Subject: Walking humanoid for our open days

We run the technical department of a vocational college. For school visits and fairs we need a child-sized humanoid robot that walks on two legs, swings its arms and plays recorded sentences as it goes. It should start on a sound, a light or a key-fob remote. Walking straight ahead on a level hall floor is enough; it need not turn, climb or carry anything. We expect to build three a year.

It should have a person's proportions, stand between 1.0 and 1.35 m tall, and be no wider than 500 mm, because it passes between display tables. Two people must be able to lift it, so keep it under 21 kg. It should cover 5 m in a minute. It runs from its own 12 V supply at 50 W, for 1.5 hours of demonstrations. Our chargers have the common 5.5 x 2.5 mm barrel plug.

Children will stand close. Where the moving legs close on another part, leave the 25 mm that ISO 13854 asks for a finger. Once stopped, it must stay put, even on a 1:12 ramp. If it walks into furniture it should stop by itself and stay upright. It should also stand a push of a fifth of its weight at the shoulders, from any side. A standing adult must be able to stop it with one hand without knocking it over.

Materials and bought parts, with any tooling shared over the year's three, should stay under 1,200 euros each.

We have machining, welding, sheet metal, woodwork, plastics and electronics rooms. Local firms do casting, forging, moulding, laser cutting, tube work, heat treatment, plating, printing and rubber goods.

**Design reasoning**

**What three robots at 1,200 euros allow**

I budget 16 kg. A piece-by-piece estimate comes nearer 17 kg, and the feet will still grow, so I use 180 N for the loads. The price rules out a mould or die shared by three robots. It also limits the number of powered joints, which decides the way of walking.

**Walking without balancing**

A robot that lifts its feet must stand on one of them. With the feet 236 mm apart and tyres reaching 42.5 mm either side of each foot's middle, the body would have to move 118 - 42.5 = 75.5 mm sideways at every step. That needs ankle and hip roll, sensors and about ten strong servos. With a bent knee 100 mm off the load line, each knee alone needs 180 N x 0.1 m = 18 N m. Ten such servos would not fit the price.

I let it shuffle. Both feet stay down on small wheels that turn forward only. The foot driven backward locks and pushes the body on, while the other rolls ahead. Two motors, one per leg, would need synchronising. One motor with two opposed cranks keeps the legs in opposite phase mechanically.

**One motor, two cranks**

A 12 V wiper-type worm gearmotor gives 4 N m at 45 rpm. A 12:24 chain halves the speed to 22.5 rpm and offers 8 N m before losses. I estimate that walking needs 3.9 to 4.5 N m, to be measured. A friction torque limiter on the crankshaft slips at 5 N m. The motor then sees only 2.5 N m when the legs are blocked.

Each crank has a 20 mm throw and drives a 115 mm lever on the leg. The leg swings 10.6 degrees forward and 9.4 back, which moves the 450 mm leg's ankle 156 mm. Two such strokes a turn give 2 x 156 x 22.5 / 60 = 117 mm/s.

Near the crank's dead centre the limiter does not limit the rod force; the tyres do. At a friction coefficient of 0.6 they skid at about 110 N, which puts 110 x 450 / 115 = 430 N in the rod. The M6 ball ends are rated 6.8 kN.

A second rod runs from the hip lever to a 54 mm shoulder lever and rocks the arm about 15 degrees each way, so the arms need no motors. Each arm is clamped on a friction washer by disc springs and slips at about 3 N m if a visitor pulls it: at the springs' rated 1,010 N the washer holds 1,010 N x 0.3 x 8.5 mm = 2.6 N m, and the springs' end a little more.

**Keeping the soles level**

The knee is rigid. A guide link beside each leg makes a parallelogram with it. Its pivots sit 80 mm ahead of the leg's and 8 mm lower, at hip and ankle alike, so the sole stays level with no ankle motor. The lower bores are drilled after welding, in one jig at 450 mm, because welding would move finished ones.

With all the weight on one axle of one foot, plus the skid force in either direction, the leg carries about 450 N and the link 400 N. The 12 mm hip shaft sees about 124 MPa. Of the leg's pivots, the link pin is stressed most: 400 N x 35 mm / 49 mm³ = 285 MPa where it enters the ankle bracket. Normalised C45 yields at 340 MPa, but the collar's sharp corner lies just there: it needs a radius or a thicker pin, and its fatigue has to be worked out.

The legs are welded mainly from 15 x 15 x 1.2 mm steel tube, bent and sawn. Cast legs would need patterns.

**Feet that roll one way and stay put**

Each foot has a milled aluminium spine with two axles 215 mm apart. Each axle runs in a bought one-way roller clutch. If one axle took the whole skid force it would carry 110 N x 15 mm = 1.65 N m, against the clutch's 1.76. That is too close for a guessed grip: at 0.7 it would be 1.9. The grip must be measured, and a larger clutch drawn unless both axles are shown to share the load. The axles are hardened and ground, since the clutch rollers lock directly on them.

One-way wheels would still roll forward on a ramp. Eight springs therefore each press a laminate washer on the spine with 30 N. At a coefficient of 0.3 they drag with 8 x 30 x 0.3 x 7.4 / 15 = 36 N at the floor. A 1:12 ramp pulls with 15 N. At 0.2 the drag falls to about 24 N; springs of 20 N would then leave only 16.

**Frame and skin**

Eleven lengths of the same square tube and two 3 mm cheek plates carry the drive, hip shafts and battery. Plates and brackets are laser-cut and folded. Shafts and bosses are turned.

The torso shell is two pieces of 0.8 mm aluminium with rolled corners. Moulded or thermoformed shells lose at three a year because each needs a tool. Head, cap, collar, arms and foot covers are printed in PETG and painted, as their curved shapes cannot be folded. A 1 mm steel floor closes the torso under the cranks and chain.

**Supply, signals and stopping**

A 12.8 V 7 Ah lithium iron phosphate battery with its own protection circuit sits low between the cheeks and feeds the robot through a 5 A fuse. Walking should draw about 2.5 A. A cam and microswitch report full stride, where the robot parks, so no encoder is needed. The control board takes sound, light and remote inputs; a speech board plays the sentences.

An accelerometer drops the motor relay at a lean of 3.2 degrees forward or 4 back, or at a bump of 0.1 m/s. The latching stop button stands on the left shoulder and is pressed downward, inside the wheels.

No wire enters an arm, and none enters a leg until the touch strips are fitted. The harness is laced to the board panel. The head's wires end in a plug on the neck. The receiver hangs under the plastic cap, because the metal shell would screen it.

**Assembly and service**

The frame, legs and links are welded, bored and painted before their bushes go in. Crankshaft and bearings then drop into slots in the cheeks, and motor and chain follow. The links are hung, the feet pinned to them, and the legs slid in from behind. The rods are built on the bench and fitted as one linkage per side. Boards, battery, neck, front shell, arms, cap and head come next, and the back shell last. With that shell off and two screws under the tray removed, the battery slides out to the rear.

**Check against the brief**

- Height 1.0 to 1.35 m: met, 1,200 mm.
- Width 500 mm: met, 442 mm over the arms.
- Person's proportions: missed. The feet are 311 mm long, 26% of the height against a person's 15, and the width is 37% against about a quarter. The wheels need the long feet, and the rods between frame and arms need the width, so the college must be asked whether it accepts both.
- Under 21 kg: met by estimate, 16 to 17 kg, to which the longer feet will add; weigh the first one.
- 5 m in a minute: met on paper, 7 m before slip.
- 12 V, 50 W, 1.5 hours: met on paper; walking to be tested. Walking at 2.8 A with electronics gives 7 / 2.8 = 2.5 hours nominal. At a steady 50 W a lead battery of that size would yield about 1 hour; the lithium iron phosphate battery gives 12.8 x 7 / 50 = 1.8 hours.
- Charger plug: met, 5.5 x 2.5 mm socket. Only a 14.6 V charger for lithium iron phosphate may be plugged in, so one of 2 A must come with each robot; it isn't in the parts list yet. The college's own chargers fit the socket too, and may be used only if they are of this kind, which it has still to tell us; a label beside the socket must say so.
- Sound, light and remote start, with speech: provided; to be tested.
- 25 mm finger room: met, 26 mm at the tightest place, between ankle crosspiece and bracket with the leg fully back.
- Staying put on 1:12: met on paper, 36 N against 15, and 24 N if the washers turn slippery. The price is paid in walking: on the rolling foot the 30 N springs drag 24 / 2 x 10 / 20 = 6 N more than springs of 20 N would, which adds 6 N x 2 x 20 mm x 450 / 115 = 0.9 N m at the crank. That makes up to 4.5 N m against the limiter's 5, so the walking torque has to be measured before the limiter is set.
- Stopping at furniture: missed. An edge below about 600 mm, or a soft hold by hand, may still tip it. Touch strips on the front of torso, legs and feet must stop the motor before it leans, and be tried on low edges and soft holds. How far they must yield, and how their wires pass hip and ankle, has to be worked out with the new feet. The cut-out also trips on a 1:12 ramp.
- Push of a fifth of its weight, 36 N: missed. At full stride the line of rear wheels passes 123 mm behind the mass centre, so it bears 180 x 123 / 897 = 25 N straight back and about 20 N in the worst diagonal, or straight back with the feet side by side. Sideways it bears 180 x 160 / 897 = 32 N, and forward 180 x 114 / 897 = 23 N. Meeting 36 N straight back alone needs the rear wheels about 80 mm farther back, and sideways the tyres about 19 mm farther out on their axles; both must come, with the front wheels farther ahead, until the wheels' outline stays 36 x 897 / 180 = 179 mm from the mass centre all round, at full stride too. Shoes of that length would break the person's proportions still more, so the wheels must stand on slim, covered bars beyond them. The feet will still look long, and the higher axle, leg and link loads must be worked out. It must be shown under supervision.
- Stop by a standing adult: met, the button is about 1.03 m up, and at full stride its middle is still 18 mm inside the wheels' outline.
- 1,200 euros: not costed; the parts list must be priced before release. One motor, bought drive parts, common tube and no moulds serve it.

It cannot steer or roll back. To turn it, two people lift it by the rails under the floor.

The model that follows does not have these changes yet; both hold up its release.

1. Redraw the feet and recheck the legs.
2. Fit and try the collision sensing.

design.py (build123d, millimetres) builds the pieces and their assembly, and ends with product, the parts list, where each made piece names the folder of its shop programs. Its other words: bodies: what moves as one, the first standing still; joins: how the copies of a body hold; joints: a tree, each at 0 in the pose drawn; loops: pins that close a linkage; couples: gears, screws, belts and cables; followers: pushed along until they touch; rolls: how it runs on the floor; cables: drawn only; order: each copy with the way it comes from, and how far; show: about six seconds of the product at work; along: threaded on before the wire is fixed; yearly: how many are made in a year; spec: the ratings, loads, sizes and flows of such a product; drives: what moves each axis; tools: tool points with their payload. Part 1 of 4:

FILE: design.py
"""Walking school humanoid: one worm gearmotor shuffles two parallel-link legs on one-way rollers and swings both arms.

+x is forward, +y the robot's left. A side is -1 for the right and +1 for the left. Angles in side view run from +x toward +z.
"""

import math
from bisect import bisect
from functools import cache
from itertools import accumulate

from build123d import *


# ---------------------------------------------------------------- stance and fits
RIGHT, LEFT = SIDES = (-1, 1)
LEG = 450  # hip axis to ankle axis
ANKLE_Z = 70
HIP_X, HIP_Z = -20, 518
PIVOT_GAP, PIVOT_DROP = 80, 8  # from the leg's pivot forward and down to the guide link's, the same at hip and ankle
LEG_Y = 118
STRIDE = math.degrees(math.acos((HIP_Z - ANKLE_Z) / LEG))  # the left leg stands forward by this angle, the right one back
RUN, END_PLAY = 0.05, 0.2  # running clearance off the shaft, and play along it
FRAME_PLAY = 0.5  # end play where the welded frame's width counts
LEAD_IN, BIG_LEAD_IN = 0.5, 1  # chamfer on shaft ends and seats, and on those of printed pieces
EDGE_BREAK = 0.2  # on the cut edges of sheet pieces that are too large to tumble
WELD_FIT = 0.2  # play of a boss in the cut hole that it is welded into
CLEAR = {3: 3.4, 4: 4.5, 5: 5.5, 6: 6.6}  # clearance holes for screws
PILOT = {2.9: 2.3, 3.5: 2.7}  # pilot holes for tapping screws
CLINCH_HOLE = 5.4  # for M4 self-clinching nuts
THIN, PLATE = 2, 3  # the sheet of brackets, and of plates
TUBE, TUBE_WALL, TUBE_R = 15, 1.2, 2  # square tube of legs and frame
BIG_BUSH = (12, 18, 12, 24, 3)  # flanged sintered bush: bore, outside, length, flange, flange thickness
SMALL_BUSH = (8, 12, 8, 16, 2)
SHAFT, PIN = BIG_BUSH[0], SMALL_BUSH[0]
GROOVE = {SHAFT: (11.5, 1.1), PIN: (7.6, 0.9)}  # DIN 471 circlip grooves: diameter, width
CLIP_END = 3.5  # from the near wall of a circlip groove to the shaft's end

# ---------------------------------------------------------------- frame
FRAME_X, FRAME_Y, FRAME_Z0, FRAME_Z1 = 85, 74.5, 541, 930  # the uprights' middles and ends
CHEEK_Y = FRAME_Y + TUBE / 2  # inner face of the cheek plates
CHEEK_RIM, CHEEK_TOP, CHEEK_BACK = 18, 705, 640
CHEEK_WINDOWS = [[(-62, 592), (-32, 600), (-18, 628), (-18, 668), (-62, 632)], [(0, 548), (66, 548), (66, 628), (0, 628)]]
MOTOR_RAILS = (762.5, 837.5)
CROSS_RAILS = [(-FRAME_X, FRAME_Z0 + TUBE / 2), (FRAME_X, FRAME_Z0 + TUBE / 2), (-FRAME_X, FRAME_Z1 - TUBE / 2), *((FRAME_X, z) for z in MOTOR_RAILS)]
TAB_L, TAB_W, TAB_HOLE, TAB_LAP = 20, 20, 11, 12  # shell brackets: the tab with its nut, and how far the other leg laps the upright
SIDE_TABS, BACK_TAB = (720, 900), 610
FLOOR_T, FLOOR_GAP, FLOOR_FLANGE = 1, 0.5, (176, 12)  # the floor shuts cranks, rods and chain in; its gap to the shell, its flanges' length and height
LEVER_SLOT, LEVER_SLOT_END = 10, -9  # too narrow for a finger, and 25 longer than the hip lever's swing at each end
BATTERY_NOTCH, TONGUE = (63, 68), (25, 72)  # the floor's notch: front end, width; the back shell's tongue under it: reach, width
NECK_TUBE, NECK_TUBE_WALL, NECK_TUBE_L, NECK_PLATE_W, NECK_PLATE_T, NECK_BOLTS, NECK_ACCESS = 25, 4, 110, 36, 6, 22, 9.5
NECK_GROMMET = (5, NECK_TUBE - 2 * NECK_TUBE_WALL, 10, 21, 2)  # as a flanged bush; it grips the head's wires
NECK_LID, NECK_SOCKET, NECK_PLUG = 20, (9.6, 9.5, 10), (9.3, 34)  # GX12 connector; the socket's bore and its reach over and under the lid's underside; the plug's sleeve and length

# ---------------------------------------------------------------- legs, in side view from the hip axis
REAR_MEMBER = [(-23, 20), (-23, -18, 45), (-56, -92, 115), (-8, -220, 45), (-48, -275, 45), (-44, -358, 120), (-20, -424)]  # corners x, z and bend radius
FRONT_MEMBER = [(108, 20), (130, -150, 600), (88, -409)]
HIP_CROSS_H, SIGHT_HOLE = 40, 13  # with the leg swung back, the link shaft can be pushed out through the sight hole
KNEE_TILT, CROSS_TILT = 6, 9  # knee plate and ankle crosspiece rise toward the front
KNEE_Z, KNEE_H = -236, 56
KNEE_HOLE, KNEE_HOLE_AT = 6, (61, -232)
ANKLE_CROSS_Z = -414  # all through the stride it stays 26 over the bracket's front ears; ISO 13854 asks 25 for a finger
EYE = 22  # the ankle eye's square bar
BOSS_D, BOSS_L, FOOT_BOSS_D = 24, 40, 17
BOSS_Y = CHEEK_Y + PLATE + END_PLAY + BIG_BUSH[4]  # inner end of the hip boss
LINK_STRIP = [(0, 0), (9, -40, 100), (-1, -180, 400), (30, -365, 200), (0, -LEG)]  # from the link's own top pivot
LINK_W, LINK_RIM = 12, 4  # strip width, and the rim of its eyes
LINK_BOSS_L, LINK_GAP, LINK_SHOULDER = 25, 16, 1  # the strips stand against shoulders on the bosses
LINK_Y = CHEEK_Y - END_PLAY - BIG_BUSH[4] - LINK_BOSS_L / 2
SPACER_D, SPACER_WALL = 16, 1.5  # the tube between the two links

# ---------------------------------------------------------------- feet, with the leg upright
HEEL_X, TOE_X, TAPER_X = -116, 195, 106
FOOT_W, TOE_W = 196, 102
SKIRT_Z, RIM_Z, HEEL_Z, FOOT_TOP = 7, 16, 28, 50  # the skirt's edge clears a door strip and the foot of a 1:12 ramp
CROWN_X, CROWN_W, RIDGE_R = (-52, 78), 44, 40  # the flat on top of the cover, and the blend on the ridges that run down from it
COVER_WALL, COVER_R, COVER_GAP, COVER_BOSS = 2, 8, 0.4, 9
COVER_SCREWS = [(x, side * 62) for x in (-72, 72) for side in SIDES]
BRACKET_X = HIP_X + PIVOT_GAP / 2
BRACKET_L, BRACKET_IN, BRACKET_LOW = 112, 26.6, 16  # ankle bracket: length, width inside, height between the ears
BRACKET_PINS, BRACKET_EARS = [(-PIVOT_GAP / 2, ANKLE_Z - FOOT_TOP), (PIVOT_GAP / 2, ANKLE_Z - FOOT_TOP - PIVOT_DROP)], (12, 9)  # ankle screw and link pin, and the radii of their ears
ANKLE_SHOULDER = 30  # both ankle pins, from the wall that they are locked against
BRACKET_SCREWS = (-36, -12, 12, 36)
PIN_THREAD, PIN_THREAD_L, PIN_HOLE, PIN_COLLAR, PIN_RELIEF, TOMMY = 6, 12, 6.1, 14, (4.6, 2), 4  # link pin; relief: diameter, width
SOLE_Z = 9
SOLE_TOP = SOLE_Z + PLATE
SOLE_SCREWS, SOLE_WINDOW = (-12, 24, 60), (42, 88)
SPINE_T, SPINE_LOW = 16, 6  # under the axles it dips through the sole
SPINE = [(-108, SPINE_LOW, 4), (-88, SPINE_LOW, 4), (-82, SOLE_TOP, 12), (103, SOLE_TOP, 12), (109, SPINE_LOW, 4), (130, SPINE_LOW, 4),
         (130, 26, 4), (66, FOOT_TOP, 2), (-24, FOOT_TOP, 2), (-108, 24, 4)]  # corners and radii
SPINE_WINDOW, SPINE_WINDOW_AT, SPINE_R = (96, 18), (24, 29), 5
AXLE_X = (-97, 118)  # the rear tyres stand as far back as the heel allows
AXLE_D, ONE_WAY_D, ONE_WAY_L, ONE_WAY_SEAT = 6, 10, 15, 9.98  # drawn cup roller clutch HFL0615, on an h5 axle and in an R6 seat
TYRE_D, TYRE_BORE, TYRE_W, TYRE_GLUE = 30, 22, 12, 0.1
AXLE_Z = TYRE_D / 2
DRAG_D, DRAG_WIRE, DRAG_COILS, DRAG_FREE = 18, 1.4, 3, 21  # each roller's spring presses a washer on the spine with 30 N
ROLLER_STEPS = [(14, 10), (DRAG_D, 8), (24, 2), (TYRE_BORE - TYRE_GLUE, TYRE_W)]  # spring guide, hub, flange, tyre seat: diameter, length
ROLLER_GAP, ROLLER_SCREW = 0.5, 14  # from the drag washer to the roller, and on to its set screw
DRAG_Y, DRAG_L = SPINE_T / 2 + THIN, ROLLER_GAP + ROLLER_STEPS[0][1]  # the spring's inner end and fitted length
ROLLER_Y = DRAG_Y + ROLLER_GAP
AXLE_L = 2 * (ROLLER_Y + sum(length for d, length in ROLLER_STEPS))  # the rollers are set flush with its ends
AXLE_FLAT, AXLE_ROUND, AXLE_FLAT_R = 2, 14, 0.5  # the flats, from the axis; the round length between them, for the clutch; the radius at their shoulders
DRAG_FIT = 0.3  # play of the drag washer's D-bore, so that it follows its spring

# ---------------------------------------------------------------- drive
CRANK_X, CRANK_Z, THROW = 26, 678, 20
CRANK_W, CRANK_T, CRANK_PIN = 24, 10, 4
LEVER_Y = 99  # outer face of cranks and hip levers
HIP_LEVER, HIP_LEVER_AT, LEVER_T, LEVER_ROOT, LEVER_END = 115, 120, 6, 17, 8  # length, angle with the leg upright, thickness, radii
BALL_W, BALL_SPACER, BALL_SPACER_D, ROD_END_L, ROD, ROD_IN, ROD_THREAD_L = 9, 3, 9, 30, 6, 10, 18  # M6 ball ends to ISO 12240-4, and their rods
LEG_ROD_Y = LEVER_Y + BALL_SPACER + BALL_W / 2
ARM_ROD_Y = LEG_ROD_Y + BALL_SPACER + BALL_W
ARM_ROD, SHOULDER_LEVER = 276, 54
UNIT_BOLTS, UNIT_HOLE, UNIT_FLANGE, UNIT_W, UNIT_HUB, UNIT_RING, UNIT_L, UNIT_GRUB = 48, 7, 5.5, 38, 12, 21, 18, 15  # KFL001 flange bearing unit
SHAFT_HOLE = 16  # where the crankshaft passes the cheeks and the guard
KEY, KEY_L, KEY_DEPTH, KEY_IN_HUB = 4, 16, 2.5, 1.8  # DIN 6885, on the crankshaft
MOTOR_KEY, MOTOR_KEY_DEPTH, MOTOR_KEY_IN_HUB = 3, 1.8, 1.4  # DIN 6885, on the motor shaft
CHAIN_PITCH, CHAIN_LINKS, CHAIN_ROLLER, CHAIN_PLATE, CHAIN_PIN, CHAIN_Y = 9.525, 44, 6.35, 8.26, 3.28, 44  # 06B-1
CHAIN_WIDTHS = (5.72, 8.53, 10.73, 13.5)  # between the inner plates, over them, over the outer plates, over the pins
TEETH, SPROCKET_T, SPROCKET_L, SPROCKET_HUB = (12, 24), 5.3, 25, 25  # the small sprocket has a hub, the large one is a plate wheel
HUB_Y = CHAIN_Y + SPROCKET_T / 2 - SPROCKET_L / 2  # middle of the small sprocket's length
GRUB_Y = CHAIN_Y - 13  # its set screw
CLUTCH_D, CLUTCH_L, CLUTCH_BUSH, CLUTCH_FLANGE, CLUTCH_LINING, CLUTCH_GRUB = 45, 33, 35, 8.5, 2.5, 3  # friction torque limiter, size 0; the set screw from its flange's end
CLUTCH_END = SPROCKET_T / 2 + CLUTCH_LINING + CLUTCH_FLANGE  # from the chain's middle, outward
CLUTCH_Y = CHAIN_Y + CLUTCH_END - CLUTCH_L / 2  # middle of its length
MOTOR_Y, MOTOR_AT, MOTOR_PCD, MOTOR_SHAFT, MOTOR_OUT = 16, 75, 50.8, 10, 33  # wiper motor: mounting face, the way its gear head points, three M6 bosses
MOTOR_HOLES = (105, 225, 345)
MOTOR_TAKE_UP, MOTOR_PLATE_BACK, MOTOR_RELIEF, MOTOR_FLANGE = 6, 42, 30, 36
GUARD_POST, GUARD_POSTS, GUARD_W, GUARD_DEEP, GUARD_ENDS = 40, (32, 24), 92, 24, (46, 34)  # standoffs: length and place; the guard's reach below the crankshaft and above the motor shaft
CAM_Y, CAM_D, CAM_W, CAM_HUB, CAM_L, CAM_FLAT, CAM_AT, CAM_SCREW = 61, 30, 8, 22, 18, 2.2, 240, 13  # the flat frees the switch at full stride, where the body is at rest and the stance is longest
SWITCH_AT, SWITCH_HOLES, SWITCH_POST, SWITCH_PRESSED = (CRANK_X - 13.4, CRANK_Z - 29.83), (11.1, -5.15), 20, 1.4  # V3 microswitch
SWITCH_SETTING = 3  # its posts slide so far in the cheek, to set the switching point

# ---------------------------------------------------------------- shell, cap, collar and head
SHELL_T, SHELL_R = 0.8, 15  # sheet, and outer radius of the rolled corners
SHELL_Z0, SHELL_Z1 = 590, 942
SHELL_Y, SHELL_X = 136, 122  # half width; back wall and the front wall's ends
BEVEL = 28
CHEST_R, CHEST_ARC = 600, 9  # the front wall is rolled to this radius, so many degrees to each side
APRON_Z, APRON_TOP, APRON_END = 470, 104, 38  # lower edge, and half widths
SEAM_X, LAP = -76, 12  # the back shell laps over the front one
SEAM_SCREW = (SEAM_X - LAP / 2, SHELL_Z0 + FLOOR_FLANGE[1] / 2)  # through both shells into the floor's flange
SHOULDER_SLOT, BACK_WINDOW, BACK_WINDOW_Y = 28, (56, 54), 22
CAP_ROWS = [(0, 1, 0), (3, 1, 0), (8, 0.99, 0.05), (16, 0.95, 0.25), (28, 0.86, 0.6), (40, 0.72, 0.9), (49, 0.56, 1), (53, 0.44, 1)]  # height, size, roundness
CAP_X, CAP_WALL, CAP_LIP, CAP_LIP_T, CAP_GAP = 8, 2.4, 16, 3.2, 0.3  # CAP_X: the middle of its crown
CAP_SCREW_Z, CAP_SCREW_X, CAP_SCREW_Y, CAP_BOSS, CAP_PAD_GAP = SHELL_Z1 - CAP_LIP / 2, 30, 60, 10, 0.15
SLOT_X, SLOT_L, SLOT_W = 104, 46, 14  # the speaker's opening
SPEAKER_X, SPEAKER_Z, SPEAKER_D, SPEAKER_RIM, SPEAKER_RING = 94, 2, 50, 3, 60
STOP_AT, TURRET_D, TURRET_H, TURRET_T = (-55, 66), 50, 55, 3
NECK_X, NECK_D, NECK_Z = 15, 90, SHELL_Z1 + CAP_ROWS[-1][0]
COLLAR_ROWS = [(0, 60, 2), (4, 63, 2.5), (9, 59, 2), (13, 56, 1.5), (17, 57, 1.5), (20, 55, 1), (22, 52, 0.5)]
COLLAR_FOLDS, COLLAR_GAP = 9, 0.6
HEAD_ROWS = [(0, -45, 45, 45, 0), (22, -45, 45, 45, 0), (26, -46, 54, 45, 0.05), (30, -48, 79, 47, 0.3), (36, -51, 91, 49, 0.36), (46, -57, 95, 52, 0.33),
             (60, -66, 94, 56, 0.22), (80, -76, 92, 61, 0.1), (105, -86, 89, 65, 0.02), (130, -91, 88, 67, 0.02), (155, -88, 87, 66, 0.04),
             (175, -78, 79, 60, 0.04), (190, -62, 64, 48, 0.03), (200, -39, 41, 31, 0), (204, -16, 18, 14, 0), (205, -3, 5, 3, 0)]  # height, back, front, half width, narrowing toward the face
HEAD_ROOM = [(-1, -42, 42, 42, 0), (26, -42, 42, 42, 0), (36, -47, 54, 44, 0.15), (50, -56, 80, 49, 0.3), (65, -65, 86, 54, 0.2), (85, -75, 88, 59, 0.09), (105, -83, 85, 62, 0.04),
             (130, -88, 78, 64, 0.06), (155, -85, 82, 63, 0.04), (174, -75, 76, 57, 0.04), (188, -59, 61, 45, 0.03), (197, -38, 40, 29, 0), (200, -20, 22, 16, 0)]
EYE_Y, EYE_Z = 31, 130
FACE = [(0, 97, 8, 9, 17), (0, 113, 6, 15, 9), (11, 92, 6, 6, 6), (EYE_Y, EYE_Z + 1, 17, 10, -8), (EYE_Y, EYE_Z, 11, 5, 5), (30, 147, 22, 6, 3), (42, 103, 16, 14, 4),
        (0, 69, 17, 5, 6), (0, 64, 22, 2.5, -2.5), (0, 59, 14, 5, 6), (0, 51, 16, 4, -2), (0, 41, 17, 8, 3)]  # nose tip, bridge, nostril, eye socket, eyeball, brow, cheek, lips, chin: y, height, spread across and up, relief
EAR_X, EAR_Z, EAR_SIZE = -4, 112, (11, 20, 5)  # spread along and up, relief
CELL_X, CELL_D, MIC_Y, MIC_D, LEAD_HOLE = 75, 5, 64, 9.7, 3.5  # a light cell sits in each pupil, the microphone in the left ear
HEAD_HUB, HEAD_HUB_H, HEAD_RIB, HEAD_SCREW_Z, HEAD_SCREW_SEAT, SOCKET_FIT = 33, 24, (3, 10), 11, 43, 0.4

# ---------------------------------------------------------------- arms, along the line from the shoulder axis to the tip
SHOULDER_X, SHOULDER_Z = -60, 897
ARM_Y, ARM_AT = 181, -49  # middle plane, and the angle at which the arms are set
ARM_ROWS = [(-12, 0, 46, 39, 2.2), (50, -24, 47, 40, 2.2), (100, -37, 46, 39, 2.2), (170, -43, 43, 36, 2.2),
            (240, -32, 41, 34, 2.3), (315, -12, 40, 31, 2.4), (380, 0, 41, 26, 2.6), (422, 3, 39, 21, 2.8)]  # along, forward, half width, half thickness, fullness
ARM_DOMES, ARM_WALL = (46, 24), 2  # depth of the round ends
ELBOW, SPIGOT, SPIGOT_L, GLUE_GAP = ARM_ROWS[3], (37, 31), 18, 0.2  # the forearm's oval spigot is glued into the upper arm
HOUSING_Y, SHOULDER_PLATE = 77, (22, 28)  # the shoulder housing's inner end; its plate's reach forward and down, and up
SLEEVE_Y = HOUSING_Y + BOSS_L + BIG_BUSH[4] + END_PLAY  # underside of the sleeve's head
SLEEVE_L = BOSS_L + 2 * (BIG_BUSH[4] + END_PLAY) + CLIP_END
SHOULDER_LEVER_Y = ARM_ROD_Y + BALL_W / 2 + BALL_SPACER  # the lever's inner face
SLEEVE_HEAD, SLEEVE_FLATS, SLEEVE_SPIGOT, ARM_BOLT, ARM_BOLT_HOLE = 20, 16, 5.6, 8, 8.2
FRICTION_D, FRICTION_T = 26, 2
ARM_WEB, ARM_WEB_END = 3, 45  # a web ties the hub's pad to the arm's outer wall
HUB_D, HUB_T, HUB_BOSS, HUB_L, HUB_PCD, HUB_ANGLES, HUB_PAD = 46, 4, 24, 10, 35, (0, 120, 240), 14
PAD_Y = SHOULDER_LEVER_Y + LEVER_T + FRICTION_T + HUB_L  # where the arm sits on its hub

# ---------------------------------------------------------------- electrics
BATTERY, BATTERY_X, BATTERY_TAB = (151, 65, 95), -17, (-62, 22, 5)  # 12 V 7 Ah block; its tabs
TRAY_L, TRAY_X, TRAY_H, TRAY_WINDOW, TRAY_WINDOW_R = 210, -13, 14, (110, 36), 8
STRAP_W, STRAP_FOOT, STRAP_SCREW, BATTERY_PLAY = 20, 22, 90, 1  # both screws, from the battery's middle
FOAM_L, FOAM_T, FOAM_SQUEEZED = 140, 6, 4  # under the strap
TRAY_Z = FRAME_Z0 + TUBE
BATTERY_Z = TRAY_Z + THIN
SWITCH_PANEL_Z, SWITCH_PANEL_H, SWITCH_PANEL_SCREWS = 875, 74, 56
ROCKER_AT, FUSE_AT, SOCKET_AT = (-9, 0), (-34, 13), (-34, -13)  # seen from behind
STOP_HOLE, ROCKER_HOLE, ROUND_HOLE = 22.5, (13, 19.4), 12.2
PANEL_Z, PANEL_H, PANEL_SCREWS, BOARD_POST, BOARD_T, BOARD_INSET = 761, 142, 120, 6, 1.6, 4
TIE_HOLES = [(x + 4 * way, z) for x in (-39, -12, 48) for z in (-45, 0) for way in SIDES]  # the harness is laced to the panel
CONTROL_BOARD, CONTROL_AT = (104, 80), (0, -25)  # size, and place on the panel seen from behind
SPEECH_BOARD, SPEECH_AT = (80, 48), (12, 44)
RECEIVER, RECEIVER_X, RECEIVER_Z = (22, 44), -38, 40  # it hangs in the plastic cap, so high over the rim of the metal shell, which would screen it
RECEIVER_BOSS, RECEIVER_PILOT = 6.7, 9  # its two bosses: diameter, with a wall of four beads; depth of the hole
POWER_PLUGS = {"supply": -32, "stop": -12, "motor": 8}  # along the control board's lower edge
POWER_TABS = {"regulator": (-31.5, -2.5), "transistor": (26.5, -9.5)}  # the tab holes of the two TO-220 parts, which lie flat
SIGNAL_PLUGS = {"receiver": (-1, 24), "head": (-1, 4), "speech": (1, 22), "parking": (1, 4)}  # its left or right edge, and height; no two have the same number of poles
CLAP_TRIMMER, LIGHT_TRIMMER, TILT_TRIMMER, VOLUME_TRIMMER, TRIMMER_HOLE = (-14.9, 29.5), (-1.9, 29.5), (-1, 6.4), (21.1, -16.5), 6  # on their boards; a driver reaches them through the back shell
SPEECH_PLUGS = {"control": 0, "speaker": 20}  # on the speech board's right edge, and on its upper edge

# ================================================================ drawing aids
UP = (Align.CENTER, Align.CENTER, Align.MIN)
DOWN = (Align.CENTER, Align.CENTER, Align.MAX)


def polar(length, angle):
    return Vector(length, 0).rotate(Axis.Z, angle)


def bearing(way):
    return math.degrees(math.atan2(way.Y, way.X))


def bent_line(corners):
    """Straights and arcs through corners (x, y, bend radius)."""
    with BuildLine(mode=Mode.PRIVATE) as line:
        FilletPolyline(*[corner[:2] for corner in corners], radius=[corner[2] for corner in corners[1:-1]])
    return line.wire()


def band(corners, width):
    """The flat strip of that width along a bent line."""
    with BuildSketch(mode=Mode.PRIVATE) as strip:
        trace(bent_line(corners).edges(), width)
    return strip.sketch


def tube_section(wide, high, wall, plane=Plane.XY):
    with BuildSketch(plane, mode=Mode.PRIVATE) as ring:
        RectangleRounded(wide, high, TUBE_R)
        RectangleRounded(wide - 2 * wall, high - 2 * wall, TUBE_R - wall, mode=Mode.SUBTRACT)
    return ring.sketch


def rims(part, *radii):
    """The circular edges of those radii."""
    return part.edges().filter_by(GeomType.CIRCLE).filter_by(lambda e: any(abs(e.radius - r) < 1e-4 for r in radii))


def cut_edges(part, thick):
    """Where a sheet's narrow cut faces meet its two sides."""
    narrow = [face for face in part.faces() if face.area < 0.6 * thick * sum(edge.length for edge in face.edges())]
    sides = {edge for face in part.faces() - narrow for edge in face.edges()}
    return [edge for face in narrow for edge in face.edges() if edge in sides]


def stepped(steps, start=0):
    """A turned piece along Z from its steps (diameter, length)."""
    with BuildPart(mode=Mode.PRIVATE) as turned:
        for d, length in steps:
            with Locations((0, 0, start)):
                Cylinder(d / 2, length, align=UP)
            start += length
    return turned.part


def end_rims(part):
    """The circular edges of both end faces."""
    levels = part.edges().filter_by(GeomType.CIRCLE).group_by(Axis.Z)
    return levels[0] + levels[-1]


def clip_groove(shaft, z, way):
    """The ring that a circlip groove takes out of a shaft, from z toward way."""
    d, wide = GROOVE[shaft]
    with BuildPart(mode=Mode.PRIVATE) as ring:
        with Locations((0, 0, z + way * wide / 2)):
            Cylinder(shaft, wide)
            Cylinder(d / 2, wide, mode=Mode.SUBTRACT)
    return ring.part


def tapered_bar(length, root, end):
    """A lever's outline along X: two round ends and their tangents."""
    lean = math.degrees(math.asin((root - end) / length))
    a, b = polar(root, 90 - lean), Vector(length, 0) + polar(end, 90 - lean)
    with BuildSketch(mode=Mode.PRIVATE) as bar:
        with BuildLine():
            Line(a, b)
            ThreePointArc(b, (length + end, 0), (b.X, -b.Y))
            Line((b.X, -b.Y), (a.X, -a.Y))
            ThreePointArc((a.X, -a.Y), (-root, 0), a)
        make_face()
    return bar.sketch


def folded_section(corners, thick):
    """The section of sheet that is folded at corners of its middle line, to an inside radius of one thickness."""
    return band([(*corner, 1.5 * thick) for corner in corners], thick)


def section(x, z, half_z, half_y, n):
    """A rounded outline across X at x. n: 2 an ellipse, 3 full."""
    edges = []
    for high in (half_z, -half_z):
        turns = [k * math.pi / 400 for k in range(401)]
        fine = [Vector(x, half_y * math.copysign(abs(math.cos(t)) ** (2 / n), math.cos(t)), z + high * round(math.sin(t), 12) ** (2 / n)) for t in turns]
        run = [0, *accumulate((b - a).length for a, b in zip(fine, fine[1:]))]
        spots = [(bisect(run, s := run[-1] * k / 12) - 1, s) for k in range(1, 12)]
        points = [fine[0], *(fine[i] + (fine[i + 1] - fine[i]) * ((s - run[i]) / (run[i + 1] - run[i])) for i, s in spots), fine[-1]]
        ways = [Vector(0, 0, math.copysign(run[-1] / 12, way * high)) for way in (1, -1)]
        edges.append(Edge.make_spline(points, ways, parameters=list(range(13)), scale=False))
    return Wire(edges)


def domed(row, neighbour, depth):
    """Rows that close an end over depth, carrying on in the line from its neighbour."""
    x, z, half_z, half_y, n = row
    drift = (z - neighbour[1]) / (x - neighbour[0])
    return [(x + (reach := depth * math.sqrt(1 - f * f)), z + drift * reach, half_z * f, half_y * f, n) for f in (0.12, 0.2, 0.3, 0.4, 0.5, 0.6, 0.7, 0.8, 0.87, 0.93, 0.97, 0.99, 1)]


def even(rows, count):
    """Rows at even steps, on curves that pass through the given ones and never overshoot them."""
    steps = [math.hypot(b[0] - a[0], max(abs(v - u) for u, v in zip(a[1:], b[1:]))) for a, b in zip(rows, rows[1:])]
    rates = [[(v - u) / h for u, v in zip(a, b)] for a, b, h in zip(rows, rows[1:], steps)]
    slopes = [rates[0], *([2 * p * q / (p + q) if p * q > 0 else 0 for p, q in zip(a, b)] for a, b in zip(rates, rates[1:])), rates[-1]]
    out = []
    for i in range(count):
        s, k = i * sum(steps) / (count - 1), 0
        while k < len(steps) - 1 and s > steps[k]:
            s, k = s - steps[k], k + 1
        t, h = s / steps[k], steps[k]
        out.append([(1 + 2 * t) * (1 - t) ** 2 * a + t * (1 - t) ** 2 * h * p + t * t * (3 - 2 * t) * b + t * t * (t - 1) * h * q
                    for a, b, p, q in zip(rows[k], rows[k + 1], slopes[k], slopes[k + 1])])
    return out


def closed_curve(points):
    return Wire([Edge.make_spline(points, periodic=True, parameters=list(range(len(points) + 1)))])


# ================================================================ linkage
HIP, CRANK, SHOULDER = Vector(HIP_X, HIP_Z), Vector(CRANK_X, CRANK_Z), Vector(SHOULDER_X, SHOULDER_Z)
LINK_TOP = HIP + Vector(PIVOT_GAP, -PIVOT_DROP)


def elbow_of(a, reach_a, b, reach_b):
    """The point at these distances from a and b, to the left of the line from a to b."""
    span = (b - a).length
    return a + polar(reach_a, bearing(b - a) + math.degrees(math.acos((reach_a**2 + span**2 - reach_b**2) / (2 * reach_a * span))))


def stride_crank():
    """The right crank's angle at which the legs stand equally far forward and back."""
    right, left = [HIP + polar(HIP_LEVER, HIP_LEVER_AT + side * STRIDE) - CRANK for side in SIDES]
    return bearing(right + left) + math.degrees(math.acos((right.length**2 - left.length**2) / (2 * THROW * (right + left).length)))


CRANK_AT = stride_crank()
LEG_ROD = (HIP + polar(HIP_LEVER, HIP_LEVER_AT - STRIDE) - CRANK - polar(THROW, CRANK_AT)).length  # set on its threads


def pins(side, turned=0):
    """Crank pin, hip lever pin and shoulder lever pin of a side, with the crankshaft turned on by so many degrees."""
    crank = CRANK + polar(-side * THROW, CRANK_AT + turned)
    lever = elbow_of(HIP, HIP_LEVER, crank, LEG_ROD)
    return crank, lever, elbow_of(SHOULDER, SHOULDER_LEVER, lever, ARM_ROD)


def hip_angle(side, turned=0):
    return bearing(pins(side, turned)[1] - HIP) - HIP_LEVER_AT


def shoulder_angle(side, turned=0):
    return bearing(pins(side, turned)[2] - SHOULDER)


def ankle_shift(side, turned=0):
    return LEG * math.sin(math.radians(hip_angle(side, turned)))


PITCH_R = [CHAIN_PITCH / 2 / math.sin(math.pi / n) for n in TEETH]


def chain_runs(centres):
    """The slope of the chain's runs in degrees, and the pitches in one run and round the large sprocket."""
    slope = math.asin((PITCH_R[0] - PITCH_R[1]) / centres)
    return math.degrees(slope), centres * math.cos(slope) / CHAIN_PITCH, TEETH[1] * (0.5 - slope / math.pi)


def chain_centres():
    centres = CHAIN_PITCH * CHAIN_LINKS / 3
    for _ in range(12):
        slope, run, wrap = chain_runs(centres)
        centres += (CHAIN_LINKS - 2 * run - wrap - TEETH[0] * (0.5 + slope / 180)) * CHAIN_PITCH / 2
    return centres


CENTRES = chain_centres()
MOTOR_Z = CRANK_Z + CENTRES


def chain_pins():
    """The chain's pins, from the motor shaft with +x toward the crankshaft; one lies in the tooth gap at the large sprocket's keyway."""
    slope, run, wrap = chain_runs(CENTRES)
    start, places = (run - (slope + CRANK_AT) * TEETH[1] / 360) % 1, []
    for s in (start + k for k in range(CHAIN_LINKS)):
        if s < run:
            places.append(polar(PITCH_R[0], 90 - slope) + polar(s * CHAIN_PITCH, -slope))
        elif s < run + wrap:
            places.append(Vector(CENTRES, 0) + polar(PITCH_R[1], 90 - slope - (s - run) * 360 / TEETH[1]))
        elif s < 2 * run + wrap:
            places.append(Vector(CENTRES, 0) + polar(PITCH_R[1], slope - 90) - polar((s - run - wrap) * CHAIN_PITCH, slope))
        else:
            places.append(polar(PITCH_R[0], slope - 90 - (s - 2 * run - wrap) * 360 / TEETH[0]))
    return places


# ================================================================ head, collar and cap
def head_point(row, turn, features):
    """A point of the head's section at that angle from the middle of the face."""
    z, back, front, half, narrow = row
    c, s = math.cos(turn), math.sin(turn)
    facing = max(c, 0) ** 2
    x = (front + back + (front - back) * c) / 2
    y = half * s * (1 - narrow * facing) * (1 + 0.22 * facing * min(max(z - 24, 0) / 20, 1))
    if features:
        x += facing**0.25 * sum(relief * math.exp(-((y - at) / wide) ** 2 - ((z - high) / tall) ** 2) for off, high, wide, tall, relief in FACE for at in {off, -off})
        y += math.copysign(EAR_SIZE[2], s) * math.exp(-(((x - EAR_X) / EAR_SIZE[0]) ** 2 + ((z - EAR_Z) / EAR_SIZE[1]) ** 2) ** 2)
    return Vector(x, y, z)


def head_body(rows, around, levels, features):
    turns = [t - 0.6 * math.sin(t) for t in (2 * math.pi * (k / around - 0.5) for k in range(around))]  # closer together over the face
    return Solid.make_loft([closed_curve([head_point(row, t, features) for t in turns]) for row in even(rows, levels)])


def make_head():
    """A hollow mannequin head. Its hub slides over the neck tube, and one screw from behind holds it."""
    reach = NECK_D / 2 - HEAD_RIB[0] / 2
    with BuildPart() as head:
        add(head_body(HEAD_ROWS, 72, 84, True))
        add(head_body(HEAD_ROOM, 24, 24, False), mode=Mode.SUBTRACT)
        with BuildSketch():  # hub on three ribs
            Circle(HEAD_HUB / 2)
            for angle, thick in ((60, HEAD_RIB[0]), (180, HEAD_RIB[1]), (300, HEAD_RIB[0])):
                Rectangle(reach, thick, rotation=angle, align=(Align.MIN, Align.CENTER))
            Circle((NECK_TUBE + SOCKET_FIT) / 2, mode=Mode.SUBTRACT)
        extrude(amount=HEAD_HUB_H)
        Cone((NECK_TUBE + SOCKET_FIT) / 2 + BIG_LEAD_IN, NECK_TUBE / 2 - BIG_LEAD_IN, 2 * BIG_LEAD_IN + SOCKET_FIT / 2, align=UP, mode=Mode.SUBTRACT)
        with Locations(Plane((-HEAD_SCREW_SEAT, 0, HEAD_SCREW_Z), z_dir=(-1, 0, 0))):
            Cylinder(CLEAR[4] / 2, HEAD_SCREW_SEAT, align=DOWN, mode=Mode.SUBTRACT)
            Cylinder(CLEAR[4], HEAD_HUB, align=UP, mode=Mode.SUBTRACT)
        for seat, d in [*((Plane((CELL_X, side * EYE_Y, EYE_Z), z_dir=(1, 0, 0)), CELL_D) for side in SIDES), (Plane((EAR_X, MIC_Y, EAR_Z), z_dir=(0, 1, 0)), MIC_D)]:
            with Locations(seat):
                Cylinder((d + SOCKET_FIT) / 2, 20, align=UP, mode=Mode.SUBTRACT)
                Cylinder(LEAD_HOLE / 2, 20, align=DOWN, mode=Mode.SUBTRACT)
    return head.part


def make_collar():
    """A gathered black band round the neck; it sits on the cap."""
    turns = [k * 360 / (6 * COLLAR_FOLDS) for k in range(6 * COLLAR_FOLDS)]
    with BuildPart() as collar:
        add(Solid.make_loft([closed_curve([polar(r + fold * math.cos(math.radians(COLLAR_FOLDS * t + 12 * z)), t) + Vector(0, 0, z) for t in turns])
                             for z, r, fold in even(COLLAR_ROWS, 12)]))
        Cylinder(NECK_D / 2 + COLLAR_GAP, 3 * COLLAR_ROWS[-1][0], mode=Mode.SUBTRACT)
        with Locations(Plane((0, 0, HEAD_SCREW_Z), z_dir=(-1, 0, 0))):
            Cylinder(CLEAR[4], NECK_D, align=UP, mode=Mode.SUBTRACT)  # for the head's screw
    return collar.part


def shell_corners():
    """The left half of the shell's outline, from the middle of the chest to the back wall."""
    lean = math.radians(CHEST_ARC)
    chest_y = SHELL_Y - BEVEL
    chest_end = (SHELL_X + (chest_y - CHEST_R * math.sin(lean)) * math.tan(lean), CHEST_R * math.sin(lean))
    return [(chest_end[0] + CHEST_R * (1 - math.cos(lean)), 0), chest_end, (SHELL_X, chest_y), (SHELL_X - BEVEL, SHELL_Y), (BEVEL - SHELL_X, SHELL_Y), (-SHELL_X, chest_y)]


def shell_plan(grow=0):
    """The torso seen from above."""
    crown, chest_end, *corners = shell_corners()
    flipped = [(x, -y) for x, y in reversed([chest_end, *corners])]
    with BuildSketch(mode=Mode.PRIVATE) as plan:
        with BuildLine():
            Polyline(chest_end, *corners, *flipped)
            ThreePointArc(flipped[-1], crown, chest_end)
        make_face()
        fillet(plan.vertices().filter_by(lambda v: abs(v.Y) > chest_end[1] + 0.1), SHELL_R)
        if grow:
            offset(amount=grow)
    return plan.sketch


def cap_dome(rows, grow, drop=0):
    """The sloping shoulders: the torso's outline, growing rounder and smaller toward the neck."""
    outline, middle, wires = shell_plan().face().outer_wire(), Vector(CAP_X, 0), []
    rays = [outline.position_at(k / 80) - middle for k in range(80)]
    for z, size, roundness in even(rows, 18):
        wires.append(closed_curve([middle + Vector(0, 0, z - drop) + ray.normalized() * ((ray.length * (1 - roundness) + SHELL_Y * roundness) * size + grow) for ray in rays]))
    return Solid.make_loft(wires)


def cap_screw_seats():
    """The cap's screws, on the outside of the shell."""
    return [*(Plane((CAP_SCREW_X, side * SHELL_Y, CAP_SCREW_Z), z_dir=(0, side, 0)) for side in SIDES),
            *(Plane((-SHELL_X - SHELL_T, side * CAP_SCREW_Y, CAP_SCREW_Z), z_dir=(-1, 0, 0)) for side in SIDES)]


def make_cap():
    """The domed top. Its lip drops into the shell, the speaker is glued in a ring under its slot, the receiver hangs under its crown, and the stop button stands on a low turret."""
    lip = -SHELL_T - CAP_GAP
    with BuildPart() as cap:
        extrude(shell_plan(lip), -CAP_LIP)
        chamfer(cap.edges().group_by(Axis.Z)[0], BIG_LEAD_IN)
        with Locations(STOP_AT):
            Cylinder(TURRET_D / 2, TURRET_H, align=UP)
        fillet(cap.edges().group_by(Axis.Z)[-1], TURRET_T / 2)
        add(cap_dome(CAP_ROWS, SHELL_T))
        with BuildPart(mode=Mode.SUBTRACT):
            add(cap_dome([(-CAP_LIP, 1, 0), *CAP_ROWS], lip - CAP_LIP_T, CAP_WALL))
            with Locations(STOP_AT):
                Cylinder(TURRET_D / 2 - TURRET_T, TURRET_H - TURRET_T, align=UP)
                Cylinder(STOP_HOLE / 2, TURRET_H, align=UP)
            with Locations((SPEAKER_X, 0, SPEAKER_Z - SPEAKER_RIM)):
                Cylinder(SPEAKER_RING / 2, CAP_ROWS[-1][0], align=UP, mode=Mode.SUBTRACT)  # the speaker's ring
                Cylinder(SPEAKER_D / 2 - SPEAKER_RIM, CAP_ROWS[3][0] - CAP_WALL, align=UP)
                Cylinder((SPEAKER_D + SOCKET_FIT) / 2, SPEAKER_RIM, align=UP)
            with Locations(*(hole + Vector(RECEIVER_X, 0, RECEIVER_Z) for hole in board_holes(RECEIVER))):
                Cylinder(RECEIVER_BOSS / 2, CAP_ROWS[-1][0], align=UP, mode=Mode.SUBTRACT)  # the receiver's bosses
                Cylinder(PILOT[2.9] / 2, RECEIVER_PILOT, align=UP)
        with BuildSketch(Plane.XY.offset(SPEAKER_Z + SPEAKER_RIM)):
            with Locations((SLOT_X, 0)):
                RectangleRounded(SLOT_W, SLOT_L, 2)
            with Locations((NECK_X, 0)):
                Circle(NECK_TUBE / 2 + 1)
        extrude(amount=CAP_ROWS[-1][0], mode=Mode.SUBTRACT)
        with Locations(*(Pos(0, 0, -SHELL_Z1) * seat.offset(-SHELL_T - CAP_PAD_GAP).location for seat in cap_screw_seats())):
            Cylinder(CAP_BOSS / 2, CAP_BOSS, align=DOWN)  # screw bosses, which reach out to the shell
            Cylinder(PILOT[2.9] / 2, CAP_BOSS, align=DOWN, mode=Mode.SUBTRACT)
    return cap.part


# ================================================================ torso shell
SIDE_SCREW_X = FRAME_X - TUBE / 2 - TAB_HOLE
BACK_SCREWS = [(side * y, z) for y, z in ((FRAME_Y - TUBE / 2 - THIN + TAB_HOLE, BACK_TAB), (SWITCH_PANEL_SCREWS, SWITCH_PANEL_Z)) for side in SIDES]


def side_cut_outs():
    """The shoulder's slot is open to the rear, so the shell slides off with the arms in place."""
    with BuildSketch(mode=Mode.PRIVATE) as holes:
        with Locations((SEAM_X - LAP, SHOULDER_Z)):
            SlotCenterToCenter(2 * (SHOULDER_X - SEAM_X + LAP), SHOULDER_SLOT)
        with Locations(SEAM_SCREW, *((SIDE_SCREW_X, z) for z in SIDE_TABS)):
            Circle(CLEAR[4] / 2)
        with Locations((CAP_SCREW_X, CAP_SCREW_Z)):
            Circle(CLEAR[3] / 2)
    return holes.sketch


def make_front_shell():
    """Chest, apron and both sides in one rolled sheet."""
    with BuildPart() as shell:
        with BuildSketch(Plane.XY.offset(APRON_Z)):
            add(shell_plan())
            add(shell_plan(-SHELL_T), mode=Mode.SUBTRACT)
            split(bisect_by=Plane.YZ.offset(SEAM_X - LAP))
        extrude(amount=SHELL_Z1 - APRON_Z)
        with BuildSketch(Plane.YZ):
            Polygon((APRON_END, APRON_Z), (2 * SHELL_Y, APRON_Z), (2 * SHELL_Y, SHELL_Z0), (APRON_TOP, SHELL_Z0), align=None)
            mirror(about=Plane.YZ)
        extrude(amount=2 * SHELL_X, both=True, mode=Mode.SUBTRACT)
        with BuildSketch(Plane.XZ):
            add(side_cut_outs())
        extrude(amount=2 * SHELL_Y, both=True, mode=Mode.SUBTRACT)
        chamfer(cut_edges(shell, SHELL_T), EDGE_BREAK)
    return shell.part


def back_cut_outs():
    with BuildSketch(mode=Mode.PRIVATE) as holes:
        with Locations((BACK_WINDOW_Y, SWITCH_PANEL_Z)):
            RectangleRounded(*BACK_WINDOW, 5)
        with Locations(*BACK_SCREWS):
            Circle(CLEAR[4] / 2)
        with Locations(*((side * CAP_SCREW_Y, CAP_SCREW_Z) for side in SIDES)):
            Circle(CLEAR[3] / 2)
        for board, trimmers in ((CONTROL_AT, [CLAP_TRIMMER, LIGHT_TRIMMER, TILT_TRIMMER]), (SPEECH_AT, [VOLUME_TRIMMER])):
            with Locations(*((-board[0] - x, PANEL_Z + board[1] + y) for x, y in trimmers)):
                Circle(TRIMMER_HOLE / 2)
    return holes.sketch


def tongue_line():
    """The middle line of the back wall's foot, which turns in under the floor."""
    x, z = -SHELL_X - SHELL_T / 2, SHELL_Z0 - 1.5 * SHELL_T
    return [(x, SHELL_Z0 + SHELL_T), (x, z), (TONGUE[0] - SHELL_X, z)]


def make_back_shell():
    """It comes off for the battery and the boards; the switches stay on the frame, in its window. Its tongue shuts the floor behind the battery."""
    with BuildPart() as shell:
        with BuildSketch(Plane.XY.offset(SHELL_Z0)):
            add(shell_plan(SHELL_T))
            add(shell_plan(), mode=Mode.SUBTRACT)
            split(bisect_by=Plane.YZ.offset(SEAM_X), keep=Keep.BOTTOM)
        extrude(amount=SHELL_Z1 - SHELL_Z0)
        with BuildSketch(Plane.YZ):
            add(back_cut_outs())
        extrude(amount=-2 * SHELL_X, mode=Mode.SUBTRACT)
        with BuildSketch(Plane.XZ):
            with Locations(SEAM_SCREW):
                Circle(CLEAR[4] / 2)
        extrude(amount=2 * SHELL_Y, both=True, mode=Mode.SUBTRACT)
        chamfer(cut_edges(shell, SHELL_T), EDGE_BREAK)
        with BuildPart() as tongue:
            with BuildSketch(Plane.XZ):
                add(folded_section(tongue_line(), SHELL_T))
            extrude(amount=TONGUE[1] / 2, both=True)
            chamfer(cut_edges(tongue, SHELL_T), EDGE_BREAK)
    return shell.part


# ================================================================ arms
@cache
def arm_body(wall=0):
    """The whole arm along X, or the room inside it."""
    rows = [(x, z, half_z - 1.1 * wall, half_y - wall, n) for x, z, half_z, half_y, n in ARM_ROWS]
    rows = domed(rows[0], rows[1], wall - ARM_DOMES[0]) + rows[1:-1] + domed(rows[-1], rows[-2], ARM_DOMES[1] - wall)[::-1]
    return Solid.make_loft([section(*row) for row in even(rows, 40)])


def elbow_oval(grow, along=0):
    with BuildSketch(Plane.YZ.offset(ELBOW[0] + along), mode=Mode.PRIVATE) as oval:
        with Locations((0, ELBOW[1])):
            Ellipse(SPIGOT[1] + grow, SPIGOT[0] + grow)
    return oval.sketch


def arm_room(keep, along):
    """The hollow on one side of the elbow's solid ring."""
    return arm_body(ARM_WALL).split(Plane.YZ.offset(ELBOW[0] + along), keep)


def make_right_upper_arm():
    """A hollow shell, with a pad for the hub on its inner side: three inserts and a pocket for the bolt's head."""
    pad = Plane((0, ARM_Y - PAD_Y, 0), x_dir=(1, 0, 0), z_dir=(0, 1, 0))
    with BuildPart() as arm:
        add(arm_body())
        split(bisect_by=Plane.YZ.offset(ELBOW[0]), keep=Keep.BOTTOM)
        with BuildPart(mode=Mode.SUBTRACT):
            add(arm_room(Keep.BOTTOM, -SPIGOT_L))
            with Locations((ARM_WEB_END, 0, 0)):
                Box(ELBOW[0], ELBOW[0], ARM_WEB, align=(Align.MAX, Align.CENTER, Align.CENTER), mode=Mode.SUBTRACT)
        extrude(elbow_oval(GLUE_GAP), -SPIGOT_L - 2, mode=Mode.SUBTRACT)
        with Locations(pad):
            Cylinder(HUB_D / 2 + 1, HUB_PAD, align=DOWN)
            Cylinder(HUB_D / 2 + 1, HUB_PAD, align=UP, mode=Mode.SUBTRACT)
            with PolarLocations(HUB_PCD / 2, len(HUB_ANGLES)):
                Cylinder(5 / 2, 10, align=DOWN, mode=Mode.SUBTRACT)
        with BuildSketch(pad):
            RegularPolygon((NUTS[ARM_BOLT][0] + SOCKET_FIT) / 2, 6, major_radius=False)
        extrude(amount=-5.5, mode=Mode.SUBTRACT)
    return arm.part


def make_left_upper_arm():
    with BuildPart() as arm:
        add(mirror(make_right_upper_arm(), about=Plane.XZ, mode=Mode.PRIVATE))
    return arm.part


def make_forearm():
    """Forearm and mitten hand, the same on both sides."""
    with BuildPart() as arm:
        add(arm_body())
        split(bisect_by=Plane.YZ.offset(ELBOW[0]))
        add(arm_room(Keep.TOP, 2 * ARM_WALL), mode=Mode.SUBTRACT)
        extrude(elbow_oval(0), BIG_LEAD_IN - SPIGOT_L)
        loft([elbow_oval(0, BIG_LEAD_IN - SPIGOT_L), elbow_oval(-LEAD_IN, -SPIGOT_L)])
        extrude(elbow_oval(-ARM_WALL, -SPIGOT_L), SPIGOT_L + 3 * ARM_WALL, mode=Mode.SUBTRACT)
    return arm.part


def make_arm_hub():
    with BuildPart() as hub:
        add(stepped([(HUB_D, HUB_T), (HUB_BOSS, HUB_L - HUB_T)]))
        Cylinder(ARM_BOLT_HOLE / 2, HUB_L, align=UP, mode=Mode.SUBTRACT)
        chamfer(end_rims(hub), LEAD_IN)
        with PolarLocations(HUB_PCD / 2, len(HUB_ANGLES)):
            Cylinder(CLEAR[4] / 2, HUB_T, align=UP, mode=Mode.SUBTRACT)
    return hub.part


def make_friction_washer():
    """The arm is pressed onto it by two disc springs: it keeps its set angle, and slips when someone pulls it."""
    with BuildPart() as washer:
        with BuildSketch():
            Circle(FRICTION_D / 2)
            Circle(ARM_BOLT / 2 + END_PLAY, mode=Mode.SUBTRACT)
        extrude(amount=FRICTION_T)
    return washer.part


def make_shoulder_sleeve():
    """The hollow shoulder shaft. The lever sits on its flats, and the arm's bolt passes through it."""
    seat = SHOULDER_LEVER_Y - SLEEVE_Y
    with BuildPart() as sleeve:
        add(stepped([(SHAFT - RUN, SLEEVE_L), (SLEEVE_HEAD, seat + SLEEVE_SPIGOT)], -SLEEVE_L))
        Cylinder(ARM_BOLT_HOLE / 2, 3 * SLEEVE_L, mode=Mode.SUBTRACT)
        chamfer(end_rims(sleeve), LEAD_IN)
        add(clip_groove(SHAFT, CLIP_END - SLEEVE_L, -1), mode=Mode.SUBTRACT)
        with Locations(*((0, side * (SLEEVE_FLATS + SLEEVE_HEAD) / 2, seat) for side in SIDES)):
            Box(SLEEVE_HEAD, SLEEVE_HEAD, SLEEVE_SPIGOT, align=UP, mode=Mode.SUBTRACT)
    return sleeve.part


def make_shoulder_lever():
    with BuildPart() as lever:
        with BuildSketch():
            add(tapered_bar(SHOULDER_LEVER, LEVER_ROOT, LEVER_END))
            with BuildSketch(mode=Mode.SUBTRACT):
                Circle((SLEEVE_HEAD + WELD_FIT) / 2)
                Rectangle(2 * SLEEVE_HEAD, SLEEVE_FLATS + WELD_FIT, mode=Mode.INTERSECT)
            with Locations((SHOULDER_LEVER, 0)):
                Circle(ROD / 2, mode=Mode.SUBTRACT)
        extrude(amount=LEVER_T)
    return lever.part


# ================================================================ feet
def foot_plan(inset=0):
    with BuildSketch(mode=Mode.PRIVATE) as plan:
        Polygon((HEEL_X, -FOOT_W / 2), (TAPER_X, -FOOT_W / 2), (TOE_X, -TOE_W / 2), (TOE_X, TOE_W / 2), (TAPER_X, FOOT_W / 2), (HEEL_X, FOOT_W / 2), align=None)
        fillet(plan.vertices(), COVER_R)
        if inset:
            offset(amount=-inset)
    return plan.sketch

def foot_body(wall=0):
    """The low faceted shoe, or the room inside it: six blended slopes that rise from the rim to the crown, trimmed to the plan."""
    back, front = CROWN_X
    with BuildPart(mode=Mode.PRIVATE) as body:
        Box(6 * TOE_X, 6 * FOOT_W, FOOT_TOP, align=UP)
        for side in SIDES:
            rim = [Vector(x, side * y / 2, RIM_Z) for x, y in ((HEEL_X, 0), (HEEL_X, FOOT_W), (TAPER_X, FOOT_W), (TOE_X, TOE_W), (TOE_X, 0))]
            heel = [point + Vector(0, 0, HEEL_Z - RIM_Z) for point in rim[:2]]
            for (a, b), x in zip([heel, *zip(rim[1:], rim[2:])], (back, back, front, front)):
                out = (b - a).cross(Vector(x, side * CROWN_W / 2, FOOT_TOP) - a).normalized() * -side
                split(bisect_by=Plane(a - out * wall, z_dir=out), keep=Keep.BOTTOM)
        fillet(body.edges().filter_by(Plane.XY, reverse=True), RIDGE_R - wall)
        extrude(foot_plan(wall), FOOT_TOP - END_PLAY - wall, mode=Mode.INTERSECT)
    return body.part


def make_foot_cover():
    """Its skirt hangs round the sole, and the spine passes up through its crown."""
    with BuildPart() as cover:
        add(foot_body())
        with BuildPart(mode=Mode.SUBTRACT):
            add(foot_body(COVER_WALL))
            with Locations(*((x, y, SOLE_TOP) for x, y in COVER_SCREWS)):
                Cylinder(COVER_BOSS / 2, FOOT_TOP, align=UP, mode=Mode.SUBTRACT)  # screw bosses
                Cylinder(PILOT[2.9] / 2, 12, align=UP)
        split(bisect_by=Plane.XY.offset(SKIRT_Z))
        with Locations((BRACKET_X, 0, FOOT_TOP)):
            Box(BRACKET_L - 2 * PLATE, SPINE_T + 2 * COVER_GAP, 4 * COVER_WALL, mode=Mode.SUBTRACT)
    return cover.part


def make_sole():
    with BuildPart() as sole:
        with BuildSketch():
            add(foot_plan(COVER_WALL + COVER_GAP))
            with Locations(*((x, 0) for x in AXLE_X)):
                RectangleRounded(*SOLE_WINDOW, PLATE, mode=Mode.SUBTRACT)
            with Locations(*((x, 0) for x in SOLE_SCREWS)):
                Circle(CLEAR[4] / 2, mode=Mode.SUBTRACT)
            with Locations(*COVER_SCREWS):
                Circle(CLEAR[3] / 2, mode=Mode.SUBTRACT)
        extrude(amount=PLATE)
    return sole.part


def make_foot_spine():
    """It carries both axles in their roller clutches, the sole and the ankle bracket. Drawn in side view."""
    with BuildPart() as spine:
        with BuildSketch():
            with BuildLine():
                FilletPolyline(*(corner[:2] for corner in SPINE), radius=[corner[2] for corner in SPINE], close=True)
            make_face()
            with Locations(SPINE_WINDOW_AT):
                RectangleRounded(*SPINE_WINDOW, SPINE_R, mode=Mode.SUBTRACT)
            with Locations(*((x, AXLE_Z) for x in AXLE_X)):
                Circle(ONE_WAY_SEAT / 2, mode=Mode.SUBTRACT)
        extrude(amount=SPINE_T / 2, both=True)
        chamfer(rims(spine, ONE_WAY_SEAT / 2), LEAD_IN)
        with BuildSketch(Plane.XZ.offset(-SPINE_WINDOW_AT[1])):
            with Locations(*((BRACKET_X + x, 0) for x in BRACKET_SCREWS)):
                Circle(5 / 2)
        extrude(amount=-FOOT_TOP, mode=Mode.SUBTRACT)
        with BuildSketch(Plane.XZ.offset(-SPINE_WINDOW_AT[1])):
            with Locations(*((x, 0) for x in SOLE_SCREWS)):
                Circle(4 / 2)
        extrude(amount=FOOT_TOP, mode=Mode.SUBTRACT)
    return spine.part


def make_axle():
    """Hardened and ground: the clutch's rollers run and lock on its round middle. A flat on each end drives the drag washer and takes the roller's set screw."""
    with BuildPart() as axle:
        Cylinder(AXLE_D / 2, AXLE_L)
        chamfer(end_rims(axle), LEAD_IN)
        with BuildSketch(Plane.XZ):
            with Locations(*((AXLE_FLAT + AXLE_D / 2, side * (AXLE_ROUND + AXLE_L) / 2) for side in SIDES)):
                RectangleRounded(AXLE_D, AXLE_L, AXLE_FLAT_R)
        extrude(amount=AXLE_D, both=True, mode=Mode.SUBTRACT)
    return axle.part


def make_roller():
    with BuildPart() as roller:
        add(stepped(ROLLER_STEPS))
        Cylinder(PIN_HOLE / 2, AXLE_L, align=UP, mode=Mode.SUBTRACT)
        chamfer(end_rims(roller), LEAD_IN)
        with Locations(Plane.YZ.shift_origin((0, 0, ROLLER_SCREW))):
            Cylinder(4 / 2, TYRE_D, align=UP, mode=Mode.SUBTRACT)
    return roller.part


def make_tyre():
    with BuildPart() as tyre:
        Cylinder(TYRE_D / 2, TYRE_W, align=UP)
        Cylinder(TYRE_BORE / 2, TYRE_W, align=UP, mode=Mode.SUBTRACT)
    return tyre.part


def make_drag_washer():
    """Its D-bore turns it with the axle, so the spring only presses. It rubs on the spine, and keeps dust out of the clutch.
    All eight drag with 36 N at the floor; a 1:12 ramp pulls with 15."""
    with BuildPart() as washer:
        with BuildSketch():
            Circle(DRAG_D / 2)
            with BuildSketch(mode=Mode.SUBTRACT):
                Circle((AXLE_D + DRAG_FIT) / 2)
                split(bisect_by=Plane.YZ.offset(AXLE_FLAT + DRAG_FIT / 2), keep=Keep.BOTTOM)
        extrude(amount=THIN)
    return washer.part


def make_drag_spring():
    with BuildPart() as spring:
        Cylinder(DRAG_D / 2, DRAG_L, align=UP)
        Cylinder(DRAG_D / 2 - DRAG_WIRE, DRAG_L, align=UP, mode=Mode.SUBTRACT)
    return spring.part


def bracket_wall():
    with BuildSketch(mode=Mode.PRIVATE) as wall:
        Rectangle(BRACKET_L, BRACKET_LOW, align=(Align.CENTER, Align.MIN))
        for (x, high), ear in zip(BRACKET_PINS, BRACKET_EARS):
            with Locations((x, high)):
                Rectangle(2 * ear, high, align=(Align.CENTER, Align.MAX))
                Circle(ear)
    return wall.sketch


def make_left_ankle_bracket():
    """A channel with an ear for each pin; the front ears are low, under the rocking leg. The pins come in through the inner wall, at -y, and are locked against the outer one."""
    high, half = ANKLE_Z - FOOT_TOP, (BRACKET_IN + PLATE) / 2
    with BuildPart() as bracket:
        with BuildSketch(Plane.YZ):
            add(folded_section([(-half, 2 * high), (-half, PLATE / 2), (half, PLATE / 2), (half, 2 * high)], PLATE))
        extrude(amount=BRACKET_L, both=True)
        with BuildSketch(Plane.XZ):
            add(bracket_wall())
        extrude(amount=BRACKET_IN, both=True, mode=Mode.INTERSECT)
        for d, way in ((PIN, 1), (PIN_HOLE, -1)):
            with BuildSketch(Plane.XZ):
                with Locations(*BRACKET_PINS):
                    Circle(d / 2)
            extrude(amount=way * BRACKET_IN, mode=Mode.SUBTRACT)
        chamfer(rims(bracket, PIN / 2).group_by(Axis.Y)[0], LEAD_IN)
        with Locations(*((x, 0) for x in BRACKET_SCREWS)):
            Cylinder(CLEAR[5] / 2, PLATE, align=UP, mode=Mode.SUBTRACT)
    return bracket.part


def make_right_ankle_bracket():
    with BuildPart() as bracket:
        add(mirror(make_left_ankle_bracket(), about=Plane.XZ, mode=Mode.PRIVATE))
    return bracket.part


def link_pin_steps():
    """From the thread inward: through the bracket, the collar that spaces the link off it, and the link's journal."""
    through, journal = ANKLE_SHOULDER, LINK_BOSS_L + 2 * (SMALL_BUSH[4] + END_PLAY)
    return [(PIN_THREAD, PIN_THREAD_L), (PIN - RUN, through), (PIN_COLLAR, LEG_Y + BRACKET_IN / 2 - through - LINK_Y - journal / 2), (PIN - RUN, journal + CLIP_END)]


def make_link_pin():
    thread, through, collar, journal = steps = link_pin_steps()
    with BuildPart() as pin:
        add(stepped([(PIN_THREAD, PIN_THREAD_L - PIN_RELIEF[1]), PIN_RELIEF, *steps[1:]], -PIN_THREAD_L))
        chamfer(end_rims(pin), LEAD_IN)
        add(clip_groove(PIN, through[1] + collar[1] + journal[1] - CLIP_END, 1), mode=Mode.SUBTRACT)
        with Locations((0, 0, through[1] + collar[1] / 2)):
            Cylinder(TOMMY / 2, 2 * PIN_COLLAR, rotation=(0, 90, 0), mode=Mode.SUBTRACT)  # a bar through here holds it while the nut is tightened
    return pin.part


# ================================================================ legs and guide links, drawn in side view
def leg_member(corners):
    path = bent_line(corners)
    with BuildPart() as member:
        sweep(tube_section(TUBE, TUBE, TUBE_WALL, Plane(path @ 0, x_dir=(0, 0, 1), z_dir=path % 0)), path)
    return member.part


def make_rear_member():
    return leg_member(REAR_MEMBER)


def make_front_member():
    return leg_member(FRONT_MEMBER)


def cross_ends(height, tilt, straight):
    """Where a crosspiece meets that straight of the rear and of the front member: place along it and mitre, for each end."""
    ends = []
    for corners, inward in ((REAR_MEMBER, 1), (FRONT_MEMBER, -1)):
        a, b = [(Vector(*corner[:2]) - Vector(0, height)).rotate(Axis.Z, -tilt) for corner in (corners[:2] if straight == "top" else corners[-2:])]
        lean = (b.X - a.X) / (b.Y - a.Y)
        ends.append((a.X - a.Y * lean + inward * TUBE / 2 * math.hypot(1, lean), math.degrees(math.atan(lean))))
    return ends


HIP_CROSS_ENDS, ANKLE_CROSS_ENDS = cross_ends(0, 0, "top"), cross_ends(ANKLE_CROSS_Z, CROSS_TILT, "bottom")
EYE_TOP = LEG + ANKLE_CROSS_Z - TUBE / 2 / math.cos(math.radians(CROSS_TILT))  # the ankle crosspiece's underside above the ankle axis


def crosspiece(high, ends):
    with BuildPart() as tube:
        extrude(tube_section(high, TUBE, TUBE_WALL, Plane.YZ), LEG, both=True)
        for (x, mitre), keep in zip(ends, (Keep.TOP, Keep.BOTTOM)):
            split(bisect_by=Plane((x, 0, 0), z_dir=polar(1, -mitre)), keep=keep)
    return tube.part
